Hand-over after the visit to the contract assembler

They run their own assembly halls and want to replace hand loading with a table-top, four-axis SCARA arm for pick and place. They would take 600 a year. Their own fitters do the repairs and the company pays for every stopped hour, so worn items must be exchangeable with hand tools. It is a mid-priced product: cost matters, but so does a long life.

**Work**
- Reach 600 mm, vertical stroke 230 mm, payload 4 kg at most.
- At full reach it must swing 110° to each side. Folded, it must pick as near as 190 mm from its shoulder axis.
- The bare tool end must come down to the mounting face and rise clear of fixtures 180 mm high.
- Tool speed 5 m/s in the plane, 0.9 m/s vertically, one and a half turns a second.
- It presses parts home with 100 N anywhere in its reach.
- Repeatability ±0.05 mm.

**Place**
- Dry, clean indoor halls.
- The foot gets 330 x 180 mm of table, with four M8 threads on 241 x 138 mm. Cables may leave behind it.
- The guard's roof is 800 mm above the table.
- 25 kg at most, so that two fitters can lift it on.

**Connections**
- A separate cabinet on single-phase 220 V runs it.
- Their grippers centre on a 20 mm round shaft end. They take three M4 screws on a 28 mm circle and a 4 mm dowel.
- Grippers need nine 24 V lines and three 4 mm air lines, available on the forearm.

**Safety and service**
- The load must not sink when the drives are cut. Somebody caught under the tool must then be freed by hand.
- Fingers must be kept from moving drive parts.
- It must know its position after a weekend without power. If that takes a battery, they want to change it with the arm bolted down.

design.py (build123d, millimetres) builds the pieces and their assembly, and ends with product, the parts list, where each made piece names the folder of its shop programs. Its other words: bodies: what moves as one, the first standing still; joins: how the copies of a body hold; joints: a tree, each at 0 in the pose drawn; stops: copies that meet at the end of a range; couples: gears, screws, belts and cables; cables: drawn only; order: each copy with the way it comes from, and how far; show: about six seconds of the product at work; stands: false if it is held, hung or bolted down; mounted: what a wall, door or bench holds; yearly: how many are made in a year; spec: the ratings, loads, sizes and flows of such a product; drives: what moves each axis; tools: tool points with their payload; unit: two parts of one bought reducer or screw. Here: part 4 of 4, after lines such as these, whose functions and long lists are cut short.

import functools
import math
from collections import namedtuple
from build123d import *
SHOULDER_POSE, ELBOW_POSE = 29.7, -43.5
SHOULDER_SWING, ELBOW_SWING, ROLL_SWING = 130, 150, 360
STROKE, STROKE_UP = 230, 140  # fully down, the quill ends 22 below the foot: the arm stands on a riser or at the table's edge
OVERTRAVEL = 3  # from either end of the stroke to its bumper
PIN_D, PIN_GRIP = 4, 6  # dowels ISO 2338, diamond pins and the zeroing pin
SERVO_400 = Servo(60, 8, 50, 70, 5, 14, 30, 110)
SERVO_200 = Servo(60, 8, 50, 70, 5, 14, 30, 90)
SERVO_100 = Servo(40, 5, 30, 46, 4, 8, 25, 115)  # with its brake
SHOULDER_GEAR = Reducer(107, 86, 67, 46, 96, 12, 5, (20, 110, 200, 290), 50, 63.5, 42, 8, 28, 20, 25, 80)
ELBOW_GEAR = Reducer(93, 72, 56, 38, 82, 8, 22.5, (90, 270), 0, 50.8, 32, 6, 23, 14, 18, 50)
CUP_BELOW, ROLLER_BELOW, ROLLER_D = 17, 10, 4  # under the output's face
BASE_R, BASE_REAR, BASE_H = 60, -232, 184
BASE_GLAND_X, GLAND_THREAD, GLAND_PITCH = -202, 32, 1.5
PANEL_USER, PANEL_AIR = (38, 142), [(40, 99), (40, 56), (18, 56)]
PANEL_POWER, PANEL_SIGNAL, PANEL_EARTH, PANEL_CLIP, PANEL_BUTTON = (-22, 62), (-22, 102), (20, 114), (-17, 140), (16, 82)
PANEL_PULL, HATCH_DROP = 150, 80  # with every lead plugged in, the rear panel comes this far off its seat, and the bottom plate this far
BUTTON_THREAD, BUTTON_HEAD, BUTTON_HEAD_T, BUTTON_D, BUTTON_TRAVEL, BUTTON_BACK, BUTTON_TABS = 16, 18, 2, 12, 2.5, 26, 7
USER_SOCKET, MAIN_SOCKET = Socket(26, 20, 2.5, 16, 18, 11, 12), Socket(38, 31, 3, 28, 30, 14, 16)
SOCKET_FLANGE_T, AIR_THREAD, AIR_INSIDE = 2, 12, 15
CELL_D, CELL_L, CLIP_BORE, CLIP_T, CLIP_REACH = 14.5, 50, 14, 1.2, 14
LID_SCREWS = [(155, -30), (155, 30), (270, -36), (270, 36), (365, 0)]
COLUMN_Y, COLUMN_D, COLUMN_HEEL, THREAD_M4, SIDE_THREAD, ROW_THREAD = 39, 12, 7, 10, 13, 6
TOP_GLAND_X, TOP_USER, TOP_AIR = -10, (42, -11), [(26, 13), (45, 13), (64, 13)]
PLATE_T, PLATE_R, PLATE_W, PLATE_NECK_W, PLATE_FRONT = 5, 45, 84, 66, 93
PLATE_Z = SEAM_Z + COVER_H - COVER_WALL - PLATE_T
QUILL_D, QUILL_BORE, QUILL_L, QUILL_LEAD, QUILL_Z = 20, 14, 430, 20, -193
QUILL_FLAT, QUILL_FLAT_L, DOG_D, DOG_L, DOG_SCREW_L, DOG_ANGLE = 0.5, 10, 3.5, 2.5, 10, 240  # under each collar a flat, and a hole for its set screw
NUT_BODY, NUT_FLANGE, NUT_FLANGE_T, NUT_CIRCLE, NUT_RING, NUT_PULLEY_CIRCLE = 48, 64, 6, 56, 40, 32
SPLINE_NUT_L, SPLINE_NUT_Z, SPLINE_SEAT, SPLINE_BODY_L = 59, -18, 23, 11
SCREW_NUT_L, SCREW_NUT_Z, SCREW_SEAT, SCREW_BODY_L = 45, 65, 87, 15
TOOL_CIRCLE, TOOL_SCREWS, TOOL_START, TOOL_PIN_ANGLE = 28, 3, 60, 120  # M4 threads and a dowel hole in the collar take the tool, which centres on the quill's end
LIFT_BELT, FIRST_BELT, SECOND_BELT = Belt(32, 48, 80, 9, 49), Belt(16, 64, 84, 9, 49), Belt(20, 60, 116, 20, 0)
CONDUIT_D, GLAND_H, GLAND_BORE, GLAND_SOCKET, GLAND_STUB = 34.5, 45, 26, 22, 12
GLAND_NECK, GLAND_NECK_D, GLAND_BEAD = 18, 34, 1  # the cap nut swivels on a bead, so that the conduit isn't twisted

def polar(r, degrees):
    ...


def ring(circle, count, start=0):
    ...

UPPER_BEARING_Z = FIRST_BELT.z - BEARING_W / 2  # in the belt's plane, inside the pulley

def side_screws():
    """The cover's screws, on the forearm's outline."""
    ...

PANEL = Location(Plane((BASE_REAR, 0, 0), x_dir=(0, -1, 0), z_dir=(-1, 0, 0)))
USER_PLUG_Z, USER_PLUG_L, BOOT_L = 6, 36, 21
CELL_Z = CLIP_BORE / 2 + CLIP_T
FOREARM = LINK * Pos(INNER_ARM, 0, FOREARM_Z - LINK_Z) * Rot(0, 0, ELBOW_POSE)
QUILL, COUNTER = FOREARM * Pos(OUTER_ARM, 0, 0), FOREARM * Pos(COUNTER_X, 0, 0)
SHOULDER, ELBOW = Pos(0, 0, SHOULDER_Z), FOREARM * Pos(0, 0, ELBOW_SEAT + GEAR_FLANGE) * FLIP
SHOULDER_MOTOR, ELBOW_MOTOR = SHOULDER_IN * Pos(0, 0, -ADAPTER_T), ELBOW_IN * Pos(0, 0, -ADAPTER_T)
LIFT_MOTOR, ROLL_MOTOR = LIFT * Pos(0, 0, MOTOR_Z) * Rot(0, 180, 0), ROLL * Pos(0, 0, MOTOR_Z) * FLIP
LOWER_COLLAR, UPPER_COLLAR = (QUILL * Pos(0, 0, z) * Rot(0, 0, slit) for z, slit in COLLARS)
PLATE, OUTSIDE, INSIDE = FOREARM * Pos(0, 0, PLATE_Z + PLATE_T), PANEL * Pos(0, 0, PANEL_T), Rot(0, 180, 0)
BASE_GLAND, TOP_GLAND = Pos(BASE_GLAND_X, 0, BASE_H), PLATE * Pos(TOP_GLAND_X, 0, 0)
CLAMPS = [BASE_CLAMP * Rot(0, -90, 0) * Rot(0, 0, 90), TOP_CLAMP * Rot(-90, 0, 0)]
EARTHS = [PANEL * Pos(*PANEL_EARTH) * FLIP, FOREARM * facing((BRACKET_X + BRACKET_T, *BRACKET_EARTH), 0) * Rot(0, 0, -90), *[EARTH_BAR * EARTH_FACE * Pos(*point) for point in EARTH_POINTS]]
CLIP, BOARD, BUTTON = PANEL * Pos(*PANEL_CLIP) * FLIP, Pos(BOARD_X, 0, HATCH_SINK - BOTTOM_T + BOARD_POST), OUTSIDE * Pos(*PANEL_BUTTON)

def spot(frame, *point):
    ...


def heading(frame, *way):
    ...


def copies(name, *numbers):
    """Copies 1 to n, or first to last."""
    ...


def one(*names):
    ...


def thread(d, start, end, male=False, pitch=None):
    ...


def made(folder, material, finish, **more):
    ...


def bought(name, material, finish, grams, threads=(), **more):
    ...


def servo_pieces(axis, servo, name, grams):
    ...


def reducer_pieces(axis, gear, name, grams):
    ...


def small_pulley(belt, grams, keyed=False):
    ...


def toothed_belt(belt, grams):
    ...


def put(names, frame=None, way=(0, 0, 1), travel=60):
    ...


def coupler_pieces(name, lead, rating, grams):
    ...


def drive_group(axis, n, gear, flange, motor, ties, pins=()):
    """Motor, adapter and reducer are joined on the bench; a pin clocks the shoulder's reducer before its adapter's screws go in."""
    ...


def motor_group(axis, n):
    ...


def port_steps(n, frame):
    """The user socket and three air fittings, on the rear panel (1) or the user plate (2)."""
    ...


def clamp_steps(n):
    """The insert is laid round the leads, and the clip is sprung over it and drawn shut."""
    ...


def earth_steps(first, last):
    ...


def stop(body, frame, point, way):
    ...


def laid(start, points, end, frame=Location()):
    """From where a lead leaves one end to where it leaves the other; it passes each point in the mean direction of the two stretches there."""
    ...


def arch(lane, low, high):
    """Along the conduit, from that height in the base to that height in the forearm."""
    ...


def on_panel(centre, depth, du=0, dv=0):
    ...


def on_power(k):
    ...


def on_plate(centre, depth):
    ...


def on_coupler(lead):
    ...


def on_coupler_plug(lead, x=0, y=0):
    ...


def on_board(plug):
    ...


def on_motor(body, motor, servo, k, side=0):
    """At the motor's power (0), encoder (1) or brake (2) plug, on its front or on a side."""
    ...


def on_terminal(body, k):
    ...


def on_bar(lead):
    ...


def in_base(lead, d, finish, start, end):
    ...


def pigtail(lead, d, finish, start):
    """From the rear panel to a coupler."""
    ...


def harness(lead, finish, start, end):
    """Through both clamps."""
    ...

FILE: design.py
# The points through which each lead is laid; the loops in the base are the slack for the rear panel and the bottom plate
BASE_WAYS = {
    "signal": [(-174, 26, 115), (-130, 25, 135), (-89, 1, 131), (-88, -25, 93), (-120, -22, 56)],
    "shoulder power": [(-99, 26, 71), (-78, 48, 108), (-91, 41, 148), (-111, 12, 145), (-107, -1, 112), (-75, 8, 90)],
    "user lines": [(-121, -37, 123), (-133, -31, 93), (-165, -25, 82), (-196, -16, 95)],
    "elbow power": [(-120, 21, 74), (-133, -10, 66), (-168, -19, 71), (-195, -1, 92)],
    "lift power": [(-111, 33, 68), (-107, 8, 94), (-140, -5, 104), (-177, 6, 103)],
    "roll power": [(-112, 19, 74), (-122, -1, 94), (-161, 1, 93), (-200, 10, 95)],
    "brakes": [(-124, 1, 62), (-148, -23, 52), (-181, -20, 63), (-200, -5, 90)],
    "elbow encoder": [(-121, 6, 58), (-107, -32, 86), (-148, -51, 86), (-187, -28, 91)],
    "lift encoder": [(-111, 5, 60), (-104, -30, 94), (-146, -49, 97), (-183, -21, 93)],
    "roll encoder": [(-95, 14, 60), (-97, 41, 100), (-143, 50, 100), (-182, 24, 93)],
    "air 1": [(-172, -36, 100), (-140, -8, 85), (-167, 17, 67), (-203, 10, 87)],
    "air 2": [(-168, -51, 51), (-128, -34, 67), (-151, -4, 84), (-190, -4, 95)],
    "air 3": [(-182, -34, 42), (-142, -42, 32), (-129, -21, 62), (-166, -6, 90)],
    "shoulder encoder": [(-174, -2, 58), (-158, -14, 97), (-115, -13, 102), (-79, -5, 80)],
    "earth": [(-187, -11, 63), (-188, 1, 93)],
    "release": [(-182, -9, 70), (-192, 12, 64)],
    "supply earth": [(-175, 36, 48), (-131, 51, 57), (-117, 14, 80), (-157, -13, 68)],
    "panel earth": [(-182, -52, 132), (-135, -38, 131), (-112, -23, 97), (-132, -25, 64), (-168, -33, 53)],
    "shoulder power earth": [(-117, -4, 63), (-123, -21, 85), (-154, -21, 84), (-178, -8, 64)],
    "elbow power earth": [(-115, 29, 65), (-114, 6, 45), (-144, 2, 40), (-173, 14, 46)],
    "lift power earth": [(-116, 26, 50), (-120, 0, 38), (-150, 0, 37), (-174, 20, 44)],
    "roll power earth": [(-118, 5, 50), (-124, -26, 44), (-154, -24, 46), (-177, -3, 49)],
    "cell": [(-85, 37, 135), (-56, 3, 102), (-95, 5, 59)],
    "cell pigtail": [(-203, 52, 126)],
}
FOREARM_WAYS = {
    "user lines": [(14, -14, 159), (39, -17, 167)],
    "elbow power": [(-20, 14, 158), (-26, 26, 135), (-33, 26, 111)],
    "lift power": [(5, 2, 151), (50, -10, 155), (93, -29, 154), (144, -36, 146)],
    "roll power": [(10, 13, 158), (43, 21, 157), (73, 31, 153), (102, 30, 145)],
    "elbow encoder": [(-13, -21, 158), (-28, -26, 136)],
    "lift encoder": [(24, -8, 153), (67, -22, 160), (109, -35, 165), (152, -36, 165)],
    "roll encoder": [(7, 6, 157), (40, 14, 154), (71, 24, 157), (101, 27, 161)],
    "air 1": [(7, 10, 168), (25, 14, 176)],
    "air 2": [(13, 6, 166), (36, 11, 175)],
    "air 3": [(7, -1, 156), (44, 9, 166)],
    "brakes": [(15, -1, 161), (53, -23, 156), (98, -33, 145), (145, -37, 129)],
    "earth": [(1, -16, 160), (38, -22, 170), (52, -26, 152)],
    "roll brake": [(149, 8, 121)],
}
MOTOR_LEADS = ["shoulder power", "elbow power", "lift power", "roll power"]
BAR_LEADS = ["panel earth", "earth", "supply earth", "shoulder power", "roll power", "elbow power", "lift power"]  # stud by stud along the earth bar
ABOVE, BELOW, AHEAD, BEHIND = (0, 0, 1), (0, 0, -1), (1, 0, 0), (-1, 0, 0)
ORANGE, AMBER, CAST, BAR, SHEET = "#f4600c paint", "#dba62c plastic", "aluminium A356", "aluminium 6061-T6", "aluminium 5052-H32"
LIFT_RANGE = [STROKE_UP - STROKE - OVERTRAVEL, STROKE_UP + OVERTRAVEL]  # from bumper to bumper; the controller keeps to the stroke
POWER, SIGNAL, CONTROL, AIR, EARTH, CELL_LEAD = "orange rubber", "green rubber", "grey rubber", "blue plastic", "yellow plastic", "red plastic"
QUILL_UNIT = "ball screw spline 20 x 20, hollow shaft 430 long, with rotary screw nut and rotary spline nut in ball bearings"
NUT_THREADS = [thread(4, (x, y, 0), (x, y, THREAD_M4)) for x, y in ring(NUT_PULLEY_CIRCLE, 4, 45)]
AIR_FITTING = "push-in bulkhead fitting M12 x 1, 4 mm tube, 10 bar"
USER_PLUG = "circular cable plug WS16, 9 contacts, 5 A, with cable clamp and boot"
GLAND = "swivel conduit gland M32 x 1.5 for corrugated conduit AD34.5, nylon"
PUSH_BUTTON = "panel push button 16 mm, momentary, flush, 3 A"
SMALL_SERVO = "AC servo motor 40 frame, 220 V 100 W, 0.32 N m, 5000 rpm, with absolute encoder and 24 V brake"
# Every screw and set screw of the drives, stops and collars is set with medium threadlocker
BLACK_SCREWS = {"Foot screw": "M8x12", "Shoulder ring screw": "M5x40", "Elbow ring screw": "M5x40", "Large motor screw": "M5x16", "Shaft screw": "M5x12", "Adapter screw": "M4x20",
                "Shoulder output screw": "M8x16", "Elbow output screw": "M6x20", "Nut flange screw": "M4x14", "Carrier screw": "M4x14", "Spline pulley screw": "M4x10", "Screw pulley screw": "M4x25",
                "Bumper seat screw": "M4x20", "Collar screw": "M4x12", "Small motor screw": "M4x10", "Motor plate screw": "M4x12", "Cartridge screw": "M4x14", "Housing screw": "M4x16", "Bracket screw": "M4x10",
                "Harness clip screw": "M6x12"}
BUTTON_SCREWS = {"Bottom screw": "M4x8", "Board screw": "M3x6", "Panel screw": "M4x10", "Main socket screw": "M3x5", "User socket screw": "M2.5x5",
                 "Lid screw": "M4x8", "User plate screw": "M4x8", "Side screw": "M4x8", "Top screw": "M4x8", "Earth screw": "M4x10", "Clamp bracket screw": "M4x10"}

product = {
    "name": "Four-axis SCARA arm, 600 mm",
    "yearly": 600,
    "pieces": {
        "Base": made("base", CAST, ORANGE),
        "Bottom plate": made("bottom_plate", SHEET, "aluminium"),
        "Rear panel": made("rear_panel", SHEET, ORANGE),
        "Encoder board": made("encoder_board", "FR4", "green plastic"),
        "Shoulder buffer": made("shoulder_buffer", "TPU", AMBER),
        "Elbow buffer": made("elbow_buffer", "TPU", AMBER),
        "Shoulder stop sleeve": made("shoulder_stop_sleeve", "steel C45", "zinc steel"),
        "Elbow stop sleeve": made("elbow_stop_sleeve", "steel C45", "zinc steel"),
        "Shoulder adapter": made("shoulder_adapter", BAR, "aluminium"),
        "Elbow adapter": made("elbow_adapter", BAR, "aluminium"),
        "Shaft washer": made("shaft_washer", "steel C45", "blackened steel"),
        "Inner link": made("inner_link", BAR, ORANGE),
        "Link lid": made("link_lid", SHEET, ORANGE),
        "Cap": made("cap", BAR, "aluminium"),
        "Forearm tray": made("forearm_tray", CAST, ORANGE),
        "Nose housing": made("nose_housing", CAST, ORANGE),
        "Cover": made("cover", "ABS", ORANGE, inside="black plastic"),
        "User plate": made("user_plate", SHEET, "aluminium"),
        "Harness bracket": made("harness_bracket", "steel DC01", "zinc steel"),
        "Base clamp bracket": made("base_clamp_bracket", "steel DC01", "zinc steel"),
        "Upper clamp bracket": made("upper_clamp_bracket", "steel DC01", "zinc steel"),
        "Earth bar": made("earth_bar", "brass C260", "tin"),
        "Motor plate": made("motor_plate", "mild steel S235", "zinc steel"),
        "Nut carrier": made("nut_carrier", BAR, "aluminium"),
        "Bumper seat": made("bumper_seat", BAR, "aluminium"),
        "Spline pulley": made("spline_pulley", BAR, "aluminium"),
        "Screw pulley": made("screw_pulley", BAR, "aluminium"),
        "Counter pulley": made("counter_pulley", BAR, "aluminium"),
        "Countershaft": made("countershaft", "steel C45", "bright steel"),
        "Bearing cartridge": made("bearing_cartridge", BAR, "aluminium"),
        "Bearing spacer": made("bearing_spacer", BAR, "aluminium"),
        "Stop collar": made("stop_collar", "steel C45", "nickel"),
        "Bumper": made("bumper", "rubber NBR", "black rubber"),
        **servo_pieces("Shoulder", SERVO_400, "AC servo motor 60 frame, 220 V 400 W, 1.27 N m, 5000 rpm, with absolute encoder and oil seal", 1300),
        **servo_pieces("Elbow", SERVO_200, "AC servo motor 60 frame, 220 V 200 W, 0.64 N m, 5000 rpm, with absolute encoder and oil seal", 900),
        **servo_pieces("Lift", SERVO_100, SMALL_SERVO, 680),
        **servo_pieces("Roll", SERVO_100, SMALL_SERVO, 680),
        **reducer_pieces("Shoulder", SHOULDER_GEAR, "strain wave reducer, cup unit 25 with crossed roller bearing, 80 to 1, 63 N m", 1500),
        **reducer_pieces("Elbow", ELBOW_GEAR, "strain wave reducer, cup unit 20 with crossed roller bearing, 50 to 1, 25 N m", 980),
        "Quill": bought(QUILL_UNIT, "bearing steel", "bright steel", 500),
        "Spline nut flange": bought(QUILL_UNIT, "bearing steel", "grey steel", 125),
        "Spline nut": bought(QUILL_UNIT, "bearing steel", "bright steel", 330, NUT_THREADS),
        "Screw nut flange": bought(QUILL_UNIT, "bearing steel", "grey steel", 140),
        "Screw nut": bought(QUILL_UNIT, "bearing steel", "bright steel", 260, NUT_THREADS),
        "Support bearing": bought(QUILL_UNIT, "bearing steel", "bright steel", 2.5),
        "Lift motor pulley": small_pulley(LIFT_BELT, 26),
        "Roll motor pulley": small_pulley(FIRST_BELT, 7),
        "Counter pinion pulley": small_pulley(SECOND_BELT, 40, keyed=True),
        "Lift belt": toothed_belt(LIFT_BELT, 5),
        "First roll belt": toothed_belt(FIRST_BELT, 5),
        "Second roll belt": toothed_belt(SECOND_BELT, 17),
        "Bearing inner ring": {"bought": "BEARING 6001"},
        "Bearing outer ring": {"bought": "BEARING 6001"},
        "Circlip": bought("bore circlip DIN 472 28 x 1.2, groove 29.4 x 1.3", "spring steel", "blackened spring steel", 1.9, flexible=True),
        "Key": bought("parallel key DIN6885 A 5 x 5 x 20, steel C45", "steel C45", "bright steel", 3.71),
        "Countershaft key": bought("parallel key DIN6885 A 3 x 3 x 12, steel C45", "steel C45", "bright steel", 0.8),
        "Output dowel": {"bought": f"ISO2338 {PIN_D}x{2 * PIN_GRIP}"},
        "Flange pin": bought("diamond locating pin 4 x 12, straight, press-fit shank 6 long, hardened and ground", "tool steel", "bright steel", 1),
        "Collar dog screw": bought("socket set screw with dog point M5 x 10, DIN 915, 45H", "alloy steel", "blackened steel", 1.2, [thread(5, (0, 0, DOG_SCREW_L - DOG_L), (0, 0, 0), True)]),
        "Shoulder adapter seal": {"bought": "ORING 71x1.5"},
        "Shoulder output seal": {"bought": "ORING 25x1.5"},
        "Elbow adapter seal": {"bought": "ORING 60x1.5"},
        "Elbow output seal": {"bought": "ORING 18x1.5"},
        "Motor seal": {"bought": "ORING 53x1.5"},
        "Cap seal": {"bought": "ORING 71x2"},
        "Eyebolt": bought("eye bolt DIN580 M8, 140 kg, stainless A2", "stainless steel", "stainless steel", 45, [thread(8, (0, 0, 0), (0, 0, -13), True)]),
        "Conduit gland": bought(GLAND, "PA6", "black plastic", 27, [thread(GLAND_THREAD, (0, 0, 0), (0, 0, -GLAND_STUB), True, GLAND_PITCH)]),
        "Gland swivel": bought(GLAND, "PA6", "black plastic", 15),
        "Harness insert": bought("slit multi-hole strain relief insert 26 x 20, 12 cables", "rubber", "black rubber", 8),
        "Harness clip": bought("P-clip DIN 3016, 25 mm, band 15 wide, bare steel, zinc plated, M6", "zinc steel", "zinc steel", 11, flexible=True),
        "Gland nut": bought("locknut for conduit gland M32 x 1.5, brass, nickel plated", "brass", "nickel", 12, [thread(GLAND_THREAD, (0, 0, 0), (0, 0, 4), False, GLAND_PITCH)]),
        "Power socket": bought("circular flange connector WS28, 17 pins, 500 V 10 A", "zinc", "nickel", 55),
        "Signal socket": bought("circular flange connector WS28, 26 pins, 250 V 5 A", "zinc", "nickel", 55),
        "User socket": bought("circular flange connector WS16, 9 pins, 250 V 5 A", "zinc", "nickel", 18, [thread(USER_SOCKET.thread, (0, 0, USER_PLUG_Z - 1), (0, 0, SOCKET_FLANGE_T + USER_SOCKET.front), True, 1)]),
        "User plug": bought(USER_PLUG, "zinc", "nickel", 30, [thread(USER_SOCKET.thread, (0, 0, 0), (0, 0, SOCKET_FLANGE_T + USER_SOCKET.front - USER_PLUG_Z), False, 1)]),
        "Plug boot": bought(USER_PLUG, "rubber", "black rubber", 1),
        "Air fitting": bought(AIR_FITTING, "brass", "brass", 16, [thread(AIR_THREAD, (0, 0, 0), (0, 0, -AIR_INSIDE), True, 1)]),
        "Release collar": bought(AIR_FITTING, "pom", "blue plastic", 0.25),
        "Fitting nut": bought("bulkhead nut M12 x 1, 14 across flats, brass", "brass", "brass", 1.4, [thread(AIR_THREAD, (0, 0, 0), (0, 0, 3), False, 1)]),
        "Release button body": bought(PUSH_BUTTON, "stainless steel 304", "stainless steel", 13.7, [thread(BUTTON_THREAD, (0, 0, 0), (0, 0, -15), True, 1)]),
        "Release button": bought(PUSH_BUTTON, "stainless steel 304", "stainless steel", 2.3),
        "Release button nut": bought("lock nut M16 x 1, 18 across flats, brass, nickel plated", "brass", "nickel", 2.4, [thread(BUTTON_THREAD, (0, 0, 0), (0, 0, 3), False, 1)]),
        **coupler_pieces("Shoulder", "shoulder power", "600 V 9 A, coding A", 2.5),
        **coupler_pieces("Elbow", "elbow power", "600 V 9 A, coding B", 2.5),
        **coupler_pieces("Lift", "lift power", "600 V 9 A, coding C", 2.5),
        **coupler_pieces("Roll", "roll power", "600 V 9 A, coding D", 2.5),
        **coupler_pieces("Brake", "brakes", "300 V 10 A", 2.5),
        **coupler_pieces("User", "user lines", "250 V 5 A", 3),
        **coupler_pieces("Cell", "cell", "250 V 3 A", 0.7),
        "Earth terminal": bought("crimp ring terminal M4, 0.5-1.5 mm2", "copper, tinned", "tin", 0.6),
        "Encoder cell": bought("lithium battery ER14505, 3.6 V 2.4 Ah, primary, with lead and plug", "steel", "purple plastic", 19),
        "Cell clip": bought("nylon P-clip 14 mm, 10 wide, M4, black", "PA6", "black plastic", 1, flexible=True),
        "Standoff": {"bought": "STANDOFF M3x8"},
        "Stud": {"bought": "STUD M4x10"},
        "Nut": {"bought": "ISO4032 M4"},
        "Clinch nut": {"bought": "CLINCH M6"},
        "Set screw": {"bought": "ISO4026 M4x5"},
        "Slot washer": {"bought": "ISO7089 M4"},
        "User plate washer": {"bought": "ISO7089 M4"},
        "Harness clip washer": {"bought": "ISO7089 M6"},
        "Foot washer": {"bought": "ISO7089 M8", "finish": "blackened steel"},
        "Spring washer": bought("spring lock washer M4, DIN 127 B, 4.1 x 7.6 x 0.9", "zinc steel", "zinc steel", 0.186),
        "Shoulder stop screw": {"bought": "ISO4762 M10x45", "finish": "stainless steel"},
        "Elbow stop screw": {"bought": "ISO4762 M10x25", "finish": "stainless steel"},
        **{name: {"bought": f"ISO4762 {size}", "finish": "blackened steel"} for name, size in BLACK_SCREWS.items()},
        **{name: {"bought": f"ISO7380 {size}", "finish": "stainless steel"} for name, size in BUTTON_SCREWS.items()},
    },
    "bodies": {
        "base": ["Base-1"],
        "shoulder rotor": one("Shoulder rotor", "Shoulder wave generator", "Key", "Shaft washer", "Shaft screw"),
        "link": one("Inner link", "Link lid", "Eyebolt", *[f"{axis} {part}" for axis in ("Shoulder", "Elbow") for part in ("output flange", "crossed rollers", "flexspline", "output seal")])
        + copies("Shoulder output screw", 8) + copies("Elbow output screw", 8) + copies("Cap", 2) + copies("Cap seal", 2) + copies("Lid screw", len(LID_SCREWS))
        + copies("Elbow stop sleeve", 2) + copies("Elbow buffer", 2) + copies("Elbow stop screw", 2) + copies("Output dowel", 2),
        "forearm": one("Forearm tray", "Nose housing", "Cover", "User plate", "Harness bracket", "Nut carrier", "Bearing cartridge", "Bearing spacer", "Circlip", "Gland nut", "Elbow adapter", "Elbow motor", "Elbow circular spline",
                       "Elbow adapter seal", "Spline nut flange", "Screw nut flange", "Lift motor", "Roll motor", "Lift belt", "First roll belt", "Second roll belt", "Bumper seat", "Upper clamp bracket")
        + [f"{name}-2" for name in ("User socket", "User plug", "Plug boot", "Earth terminal", "Spring washer", "Stud", "Nut", "Conduit gland", "Motor seal", "Bumper")]
        + [f"{name}-2" for name in ("Clinch nut", "Harness insert", "Harness clip", "Harness clip washer", "Harness clip screw")] + copies("Clamp bracket screw", 3, 4) + ["Flange pin-3"]
        + copies("User socket screw", 5, 8) + copies("Air fitting", 4, 6) + copies("Release collar", 4, 6) + copies("Fitting nut", 4, 6) + copies("Elbow ring screw", 8) + copies("Large motor screw", 5, 8)
        + copies("Adapter screw", 5, 6) + copies("Nut flange screw", 6) + copies("Bumper seat screw", 6) + copies("Carrier screw", 4) + copies("Bearing outer ring", 2) + copies("Motor plate", 2) + copies("Small motor screw", 4)
        + copies("Slot washer", 12) + copies("Motor plate screw", 8) + copies("Cartridge screw", 4) + copies("Housing screw", 4) + copies("Bracket screw", 2) + copies("User plate screw", 2)
        + copies("User plate washer", 2) + copies("Side screw", 8) + copies("Top screw", 4),
        "elbow rotor": one("Elbow rotor", "Elbow wave generator") + ["Key-2", "Shaft washer-2", "Shaft screw-2"],
        "spline nut": one("Spline nut", "Spline pulley", "Bumper") + copies("Support bearing", 2) + copies("Spline pulley screw", 4),
        "quill": one("Quill") + copies("Stop collar", 2) + copies("Collar screw", 2) + copies("Collar dog screw", 2),
        "screw nut": one("Screw nut", "Screw pulley") + copies("Support bearing", 3, 4) + copies("Screw pulley screw", 4),
        "lift rotor": one("Lift rotor", "Lift motor pulley") + copies("Set screw", 3, 4),
        "countershaft": one("Countershaft", "Counter pulley", "Counter pinion pulley") + copies("Bearing inner ring", 2) + copies("Countershaft key", 2) + copies("Set screw", 2),
        "roll rotor": one("Roll rotor", "Roll motor pulley") + copies("Set screw", 5, 6),
        "lower swivel": ["Gland swivel-1"],
        "upper swivel": ["Gland swivel-2"],
        "brake release": ["Release button-1"],
    },
    "joins": [
        *[[name, "Bottom plate-1", "press"] for name in copies("Standoff", 4)],
        ["Stud-1", "Rear panel-1", "press"], ["Stud-2", "Harness bracket-1", "press"], *[[name, "Earth bar-1", "press"] for name in copies("Stud", 3, 9)], ["Stud-10", "Rear panel-1", "press"],
        ["Clinch nut-1", "Base clamp bracket-1", "press"], ["Clinch nut-2", "Upper clamp bracket-1", "press"],
        *[[name, "Countershaft-1", "press"] for name in copies("Bearing inner ring", 2)],
        *[[f"Cap seal-{k}", other, "press"] for k in (1, 2) for other in (f"Cap-{k}", "Inner link-1")],  # the O-ring, squeezed 15%, holds the vented cap, and a suction cup draws it
        ["Flange pin-1", "Base-1", "press"], ["Flange pin-2", "Shoulder adapter-1", "press"], ["Flange pin-3", "Forearm tray-1", "press"],
        *[[name, "Inner link-1", "press"] for name in copies("Output dowel", 2)],
        *[[f"Harness clip-{k}", f"Harness insert-{k}", "clamp"] for k in (1, 2)],
        *[[name, "Quill-1", "clamp"] for name in copies("Stop collar", 2)],
        ["Bumper-1", "Spline pulley-1", "glue"], ["Bumper-2", "Bumper seat-1", "glue"], ["Cell clip-1", "Encoder cell-1", "clamp"],
    ],
    "joints": [
        {"name": "J1 shoulder", "type": "hinge", "on": "base", "moves": "link", "at": spot(SHOULDER, 0, 0, SHOULDER_GEAR.length - ROLLER_BELOW), "axis": ABOVE, "range": [-SHOULDER_SWING - SHOULDER_POSE, SHOULDER_SWING - SHOULDER_POSE]},
        {"name": "J2 elbow", "type": "hinge", "on": "link", "moves": "forearm", "at": spot(ELBOW, 0, 0, ELBOW_GEAR.length - ROLLER_BELOW), "axis": ABOVE, "range": [-ELBOW_SWING - ELBOW_POSE, ELBOW_SWING - ELBOW_POSE]},
        {"name": "J4 roll", "type": "hinge", "on": "forearm", "moves": "spline nut", "at": spot(QUILL, 0, 0, SPLINE_SEAT), "axis": ABOVE, "range": [-ROLL_SWING, ROLL_SWING]},
        {"name": "J3 lift", "type": "slide", "on": "spline nut", "moves": "quill", "at": spot(QUILL, 0, 0, SPLINE_SEAT), "axis": ABOVE, "range": LIFT_RANGE},
        *[{"name": body, "type": "hinge", "on": on, "moves": body, "at": spot(frame, 0, 0, z), "axis": ABOVE} for body, on, frame, z in (
            ("shoulder rotor", "base", SHOULDER_MOTOR, 0), ("elbow rotor", "forearm", ELBOW_MOTOR, 0), ("screw nut", "forearm", QUILL, SCREW_SEAT),
            ("lift rotor", "forearm", LIFT_MOTOR, 0), ("countershaft", "forearm", COUNTER, UPPER_BEARING_Z), ("roll rotor", "forearm", ROLL_MOTOR, 0),
            ("lower swivel", "base", BASE_GLAND, GLAND_NECK + 3), ("upper swivel", "forearm", TOP_GLAND, GLAND_NECK + 3))],
        {"name": "brake release", "type": "slide", "on": "base", "moves": "brake release", "at": spot(BUTTON, 0, 0, BUTTON_HEAD_T), "axis": AHEAD, "range": [0, BUTTON_TRAVEL]},
    ],
    "stops": [
        {"joint": "J3 lift", "at": LIFT_RANGE[1], "between": ["Stop collar-1", "Bumper-1"]},
        {"joint": "J3 lift", "at": LIFT_RANGE[0], "between": ["Stop collar-2", "Bumper-2"]},
    ],
    "couples": [
        {"follows": "shoulder rotor", "drive": "J1 shoulder", "ratio": -SHOULDER_GEAR.ratio, "between": one("Shoulder wave generator", "Shoulder flexspline"), "unit": True},
        {"follows": "elbow rotor", "drive": "J2 elbow", "ratio": ELBOW_GEAR.ratio, "between": one("Elbow wave generator", "Elbow flexspline"), "unit": True},
        {"follows": "screw nut", "drive": "J3 lift", "ratio": -360 / QUILL_LEAD, "between": one("Screw nut", "Quill"), "unit": True},
        {"follows": "lift rotor", "drive": "screw nut", "between": one("Lift motor pulley", "Screw pulley"), "belt": "Lift belt-1"},
        {"follows": "countershaft", "drive": "J4 roll", "between": one("Counter pinion pulley", "Spline pulley"), "belt": "Second roll belt-1"},
        {"follows": "roll rotor", "drive": "countershaft", "between": one("Roll motor pulley", "Counter pulley"), "belt": "First roll belt-1"},
    ],
    # Peaks are for starting and stopping, but at full reach the controller holds the lift to 180 N even then. Pressing and pulling are held to the lift's rated thrust, which at full reach tilts the shoulder's bearing by 124 of its 156 N m.
    "drives": [
        {"joint": "J1 shoulder", "by": one("Shoulder motor", "Shoulder rotor"), "rated": 63, "peak": 137, "speed": 320},
        {"joint": "J2 elbow", "by": one("Elbow motor", "Elbow rotor"), "rated": 24, "peak": 56, "speed": 520},
        {"joint": "J3 lift", "by": one("Lift motor", "Lift rotor"), "rated": 130, "peak": 380, "speed": 1020, "brake": True, "with": "J4 roll"},
        {"joint": "J4 roll", "by": one("Roll motor", "Roll rotor"), "rated": 3.4, "peak": 8, "speed": 600, "brake": True},  # unbraked, the load would screw the quill down
    ],
    "tools": [{"on": "Quill-1", "at": spot(QUILL, 0, 0, QUILL_Z), "payload_kg": 4}],

    # Rails; the cabinet is left out, and holds the four drives, the supplies with their fuses, a 24 V 1.2 Ah battery that backs the brake release,
    # and the two-channel stop circuit, also worked by the guard's doors, which has the drives brake the arm, then cuts them and drops the brakes:
    #   power socket, 10 A a pin, its solder cups sleeved: 1 to 12 the phases, 13 and 14 the brakes, 15 the release's 24 V, 17 earth;
    #   motor phases, 220 V, drives 1 to 4: shoulder 2.8 A (8.4 peak) on screened 4 x 0.75 mm2; elbow 1.6 A (4.8), lift and roll 1 A (3) each on screened 4 x 0.34 mm2;
    #     each by a coupler with a coding of its own, A to D, whose fourth way is blanked;
    #   brakes of lift and roll, side by side on one pair, 24 V 0.6 A, by a two-pole coupler of another family, on 2 x 0.5 mm2, from the cabinet's brake relay;
    #   brake release, a fused 24 V that the stop circuit doesn't cut: while it is held, the button on the rear panel joins pin 15 to pin 13, on 2 x 0.5 mm2;
    #   encoders, 5 V 0.6 A and four RS-485 pairs, by the signal socket to the encoder board (J1), and on from its J2 to J5, on screened 3 x 2 x 0.2 mm2;
    #     their screens have a net of their own, which goes to the signal lead's screen and by the board's screws to the base;
    #   encoder backup, 3.6 V 0.2 mA, from the cell by its coupler, where it is changed, to the board's J6, behind a diode and 100 ohms;
    #   earth: one lead of 1.5 mm2 from pin 17 to the earth bar, which is screwed to the bare base; from a stud each, 1.5 mm2 to the rear panel and to the bracket on the tray,
    #     and four tails, each a motor cable's fourth core with its braid's drain wire, 1.25 mm2 at most; no earth is chained through a coupler or over the panel;
    #   user lines, 24 V 9 x 0.2 mm2, by their coupler, and three 4 mm air tubes, from the rear panel to the user plate.
    # The harness twists by 210 degrees at most, over 0.89 m between the clamps, which take its twist and pull: it is of robot cable for 360 degrees a metre.
    "cables": [
        {"d": CONDUIT_D, "finish": "black plastic", "through": arch((0, 0), BASE_H + GLAND_H - GLAND_SOCKET, PLATE_Z + PLATE_T + GLAND_H - GLAND_SOCKET)},
        *[pigtail(lead, 4, POWER, on_power(k)) for lead, k in zip(MOTOR_LEADS, (0, 3, 4, 5))],
        pigtail("brakes", 3.5, CONTROL, on_power(2)),
        pigtail("user lines", 4, CONTROL, on_panel(PANEL_USER, USER_SOCKET.back)),
        in_base("cell pigtail", 2, CELL_LEAD, stop("base", CLIP, (-CELL_L / 2, CLIP_REACH, CELL_Z), BEHIND), on_coupler("cell")),
        in_base("cell", 2, CELL_LEAD, on_coupler_plug("cell"), on_board("J6")),
        in_base("release", 3.5, CONTROL, on_panel(PANEL_BUTTON, BUTTON_BACK + BUTTON_TABS), on_power(1)),
        in_base("signal", 8, SIGNAL, on_panel(PANEL_SIGNAL, MAIN_SOCKET.back), on_board("J1")),
        in_base("shoulder power", 7.5, POWER, on_coupler_plug("shoulder power"), on_motor("base", SHOULDER_MOTOR, SERVO_400, 0)),
        in_base("shoulder encoder", 4.5, SIGNAL, on_board("J2"), on_motor("base", SHOULDER_MOTOR, SERVO_400, 1)),
        in_base("supply earth", 2.5, EARTH, on_power(6), on_bar("supply earth")),
        in_base("panel earth", 2.5, EARTH, on_terminal("base", 0), on_bar("panel earth")),
        *[in_base(f"{lead} earth", 2, EARTH, on_coupler_plug(lead, -4, 4), on_bar(lead)) for lead in MOTOR_LEADS],
        harness("elbow power", POWER, on_coupler_plug("elbow power"), on_motor("forearm", ELBOW_MOTOR, SERVO_200, 0, 1)),
        harness("elbow encoder", SIGNAL, on_board("J3"), on_motor("forearm", ELBOW_MOTOR, SERVO_200, 1, -1)),
        harness("lift power", POWER, on_coupler_plug("lift power"), on_motor("forearm", LIFT_MOTOR, SERVO_100, 0, -1)),
        harness("lift encoder", SIGNAL, on_board("J4"), on_motor("forearm", LIFT_MOTOR, SERVO_100, 1, -1)),
        harness("brakes", CONTROL, on_coupler_plug("brakes"), on_motor("forearm", LIFT_MOTOR, SERVO_100, 2, -1)),
        harness("roll power", POWER, on_coupler_plug("roll power"), on_motor("forearm", ROLL_MOTOR, SERVO_100, 0, -1)),
        harness("roll encoder", SIGNAL, on_board("J5"), on_motor("forearm", ROLL_MOTOR, SERVO_100, 1, -1)),
        harness("earth", EARTH, on_bar("earth"), on_terminal("forearm", 1)),
        harness("user lines", CONTROL, on_coupler_plug("user lines"), on_plate(TOP_USER, USER_SOCKET.back)),
        *[harness(f"air {k}", AIR, on_panel(rear, AIR_INSIDE), on_plate(top, AIR_INSIDE)) for k, (rear, top) in enumerate(zip(PANEL_AIR, TOP_AIR), 1)],
        {"d": 3.5, "finish": CONTROL, "through": laid(on_motor("forearm", LIFT_MOTOR, SERVO_100, 2), FOREARM_WAYS["roll brake"], on_motor("forearm", ROLL_MOTOR, SERVO_100, 2), FOREARM)},
    ],
    "order": [
        {"put": ["Base-1"]}, put(copies("Foot washer", 2), travel=20), put(copies("Foot screw", 2), travel=20), put(copies("Shoulder stop sleeve", 2)), put(copies("Shoulder buffer", 2)), put(copies("Shoulder stop screw", 2)),
        {"group": "earth bar", "steps": [{"put": ["Earth bar-1"]}, put(copies("Stud", 3, 9), EARTHS[2], BELOW, 15)]},
        put("@earth bar", PANEL), put(copies("Spring washer", 10, 11), PANEL), put(copies("Earth screw", 2), PANEL),
        {"group": "base clamp", "steps": [{"put": ["Base clamp bracket-1"]}, put("Clinch nut-1", CLAMPS[0], BELOW, 15)]},
        put("@base clamp", PANEL), put(copies("Clamp bracket screw", 2), PANEL), put("Flange pin-1"),
        drive_group("Shoulder", 1, SHOULDER_GEAR, SHOULDER, SHOULDER_MOTOR, copies("Adapter screw", 4), ["Flange pin-2"]), put("@shoulder drive", travel=150), put(copies("Shoulder ring screw", 12)),
        # Both output dowels are pressed into the bare link, on an anvil
        {"group": "inner link", "steps": [{"put": ["Inner link-1"]}, put("Output dowel-1", way=BELOW), put("Output dowel-2")]},
        put("@inner link"), put(copies("Shoulder output screw", 8)), put("Eyebolt-1"), put(copies("Elbow stop sleeve", 2)), put(copies("Elbow buffer", 2)), put(copies("Elbow stop screw", 2)),
        *[step for k in (1, 2) for step in ({"group": f"cap {k}", "steps": [{"put": [f"Cap-{k}"]}, put(f"Cap seal-{k}", way=BELOW, travel=10)]}, put(f"@cap {k}", travel=20))],
        drive_group("Elbow", 2, ELBOW_GEAR, ELBOW, ELBOW_MOTOR, copies("Adapter screw", 5, 6)),
        {"group": "countershaft", "steps": [
            {"put": ["Countershaft-1"]}, put(one("Bearing inner ring", "Bearing outer ring"), way=BELOW), put("Bearing spacer-1"), put(["Bearing inner ring-2", "Bearing outer ring-2"]),
            put("Bearing cartridge-1", way=BELOW), put("Circlip-1"), put(copies("Countershaft key", 2), FOREARM, AHEAD, 10),
            put("Counter pinion pulley-1", way=BELOW), put("Counter pulley-1"), put(copies("Set screw", 2), FOREARM, AHEAD, 15)]},
        {"group": "screw nut", "steps": [
            {"put": one("Screw nut flange", "Screw nut") + copies("Support bearing", 3, 4)}, put("Screw pulley-1", way=BELOW), put(copies("Screw pulley screw", 4), way=BELOW),
            put("Nut carrier-1", way=BELOW), put("Bumper seat-1"), put(copies("Bumper seat screw", 6)), put("Bumper-2"), put("Lift belt-1", way=BELOW)]},
        motor_group("Lift", 1), motor_group("Roll", 2),
        {"group": "upper clamp", "steps": [{"put": ["Upper clamp bracket-1"]}, put("Clinch nut-2", CLAMPS[1], BELOW, 15)]},
        {"group": "harness bracket", "steps": [
            {"put": ["User plate-1"]}, put(["Conduit gland-2", "Gland swivel-2"]), put("Gland nut-1", way=BELOW), *port_steps(2, PLATE),
            put("Harness bracket-1", way=BELOW), put(copies("User plate washer", 2), way=BELOW), put(copies("User plate screw", 2), way=BELOW),
            put("@upper clamp", way=BELOW), put(copies("Clamp bracket screw", 3, 4), way=BELOW), *clamp_steps(2), put("Stud-2", FOREARM, BEHIND, 15), *earth_steps(2, 2)]},
        {"group": "forearm", "steps": [
            {"put": ["Forearm tray-1"]}, put("Flange pin-3"), put("@elbow drive", travel=100), put(copies("Elbow ring screw", 8), travel=130),
            put(one("Spline nut flange", "Spline nut") + copies("Support bearing", 2), travel=100), put(copies("Nut flange screw", 6)), put("Spline pulley-1", way=BELOW), put(copies("Spline pulley screw", 4), way=BELOW), put("Bumper-1", way=BELOW),
            put("@countershaft", travel=100), put("Second roll belt-1", way=BELOW), put(copies("Slot washer", 9, 12)), put(copies("Cartridge screw", 4)), put("First roll belt-1"),
            put("@screw nut", travel=80), put(copies("Carrier screw", 4), travel=90),
            put(["@lift drive", "@roll drive"]), put(copies("Slot washer", 8)), put(copies("Motor plate screw", 8)),
            put("Nose housing-1", way=BELOW), put(copies("Housing screw", 4), way=BELOW),
            # The quill's helix runs out at the top only: that end goes in first, from below, and pushes out the sleeves that keep the nuts' balls in
            put("Quill-1", way=BELOW, travel=300),
            *[step for k, (collar, way) in enumerate(((LOWER_COLLAR, BELOW), (UPPER_COLLAR, ABOVE)), 1) for step in (
                put(f"Stop collar-{k}", way=way, travel=30), put(f"Collar dog screw-{k}", collar, (*polar(1, DOG_ANGLE), 0), 15), put(f"Collar screw-{k}", collar, (0, -1, 0), 25))]]},
        put("@forearm"), put(copies("Elbow output screw", 8), way=BELOW), put("Link lid-1", way=BELOW, travel=10), put(copies("Lid screw", len(LID_SCREWS)), way=BELOW, travel=12),
        put("@harness bracket", travel=100), put(copies("Bracket screw", 2), travel=30),
        # The harness comes made up on its bracket. Its free end goes through the cover's window, then plugs first into the base; for service the cover slides up along the conduit
        put("Cover-1", travel=240), put(one("Conduit gland", "Gland swivel")), *clamp_steps(1),
        {"group": "rear panel", "steps": [
            {"put": ["Rear panel-1"]}, put(["Stud-1", "Stud-10"], PANEL), put(one("Power socket", "Signal socket"), PANEL), put(copies("Main socket screw", 8), PANEL), *port_steps(1, PANEL),
            put(one("Release button body", "Release button"), PANEL), put("Release button nut-1", PANEL, BELOW), *earth_steps(1, 1),
            put("Cell clip-1", PANEL, BELOW), put("Encoder cell-1", PANEL, BEHIND), put("Nut-10", PANEL, BELOW)]},
        # The shoulder motor is plugged in through the open hatch. With the rear panel standing off, the earths go on the bar, the couplers are mated outside the window, and the air tubes are pushed in
        *earth_steps(3, 9), *[put(one(f"{name} coupler", f"{name} coupler plug"), PANEL, travel=PANEL_PULL) for name in ("Shoulder", "Elbow", "Lift", "Roll", "Brake", "User", "Cell")],
        put("@rear panel", PANEL, travel=PANEL_PULL), put(copies("Panel screw", 6), PANEL),
        # The board's six leads are plugged in under the hatch, through which the loops are dressed
        {"group": "bottom", "steps": [{"put": ["Bottom plate-1"]}, put(copies("Standoff", 4), way=BELOW), put("Encoder board-1"), put(copies("Board screw", 4))]},
        put("@bottom", way=BELOW, travel=HATCH_DROP), put(copies("Bottom screw", 6), way=BELOW),
        *[put(f"Side screw-{k}", FOREARM * place, travel=15) for k, place in enumerate(side_screws(), 1)], put(copies("Top screw", 4), travel=15),
        put(one("User plug", "Plug boot"), PANEL), put(["User plug-2", "Plug boot-2"]),
    ],
    "show": [
        {"move": {"J3 lift": 120}, "seconds": 0.6},
        {"move": {"J1 shoulder": -85, "J2 elbow": 115, "J4 roll": 120}, "seconds": 1.3},
        {"move": {"J3 lift": -55}, "seconds": 0.6},
        {"move": {"J3 lift": 120}, "seconds": 0.6},
        {"move": {"J1 shoulder": 45, "J2 elbow": -45, "J4 roll": -180}, "seconds": 1.4},
        {"move": {"J3 lift": -55}, "seconds": 0.6},
        {"move": {"J3 lift": 60}, "seconds": 0.4},
        {"move": {"J1 shoulder": 0, "J2 elbow": 0, "J3 lift": 0, "J4 roll": 0}, "seconds": 0.9},
    ],
    "stands": False,
    "mounted": ["Base-1"],
    "spec": {"grams": 20000, "volts": 220, "mates": [["Stop collar-1", f"PCD {TOOL_CIRCLE}"]],
             "loads": [{"on": "Quill-1", "newtons": 380, "way": ABOVE, "at": spot(QUILL, 0, 0, QUILL_Z)},  # the lift's peak thrust
                       {"on": "Quill-1", "newtons": 210, "way": heading(FOREARM, 0, 1, 0), "at": spot(QUILL, 0, 0, QUILL_Z)}]},  # the elbow's peak torque, at the tool
}
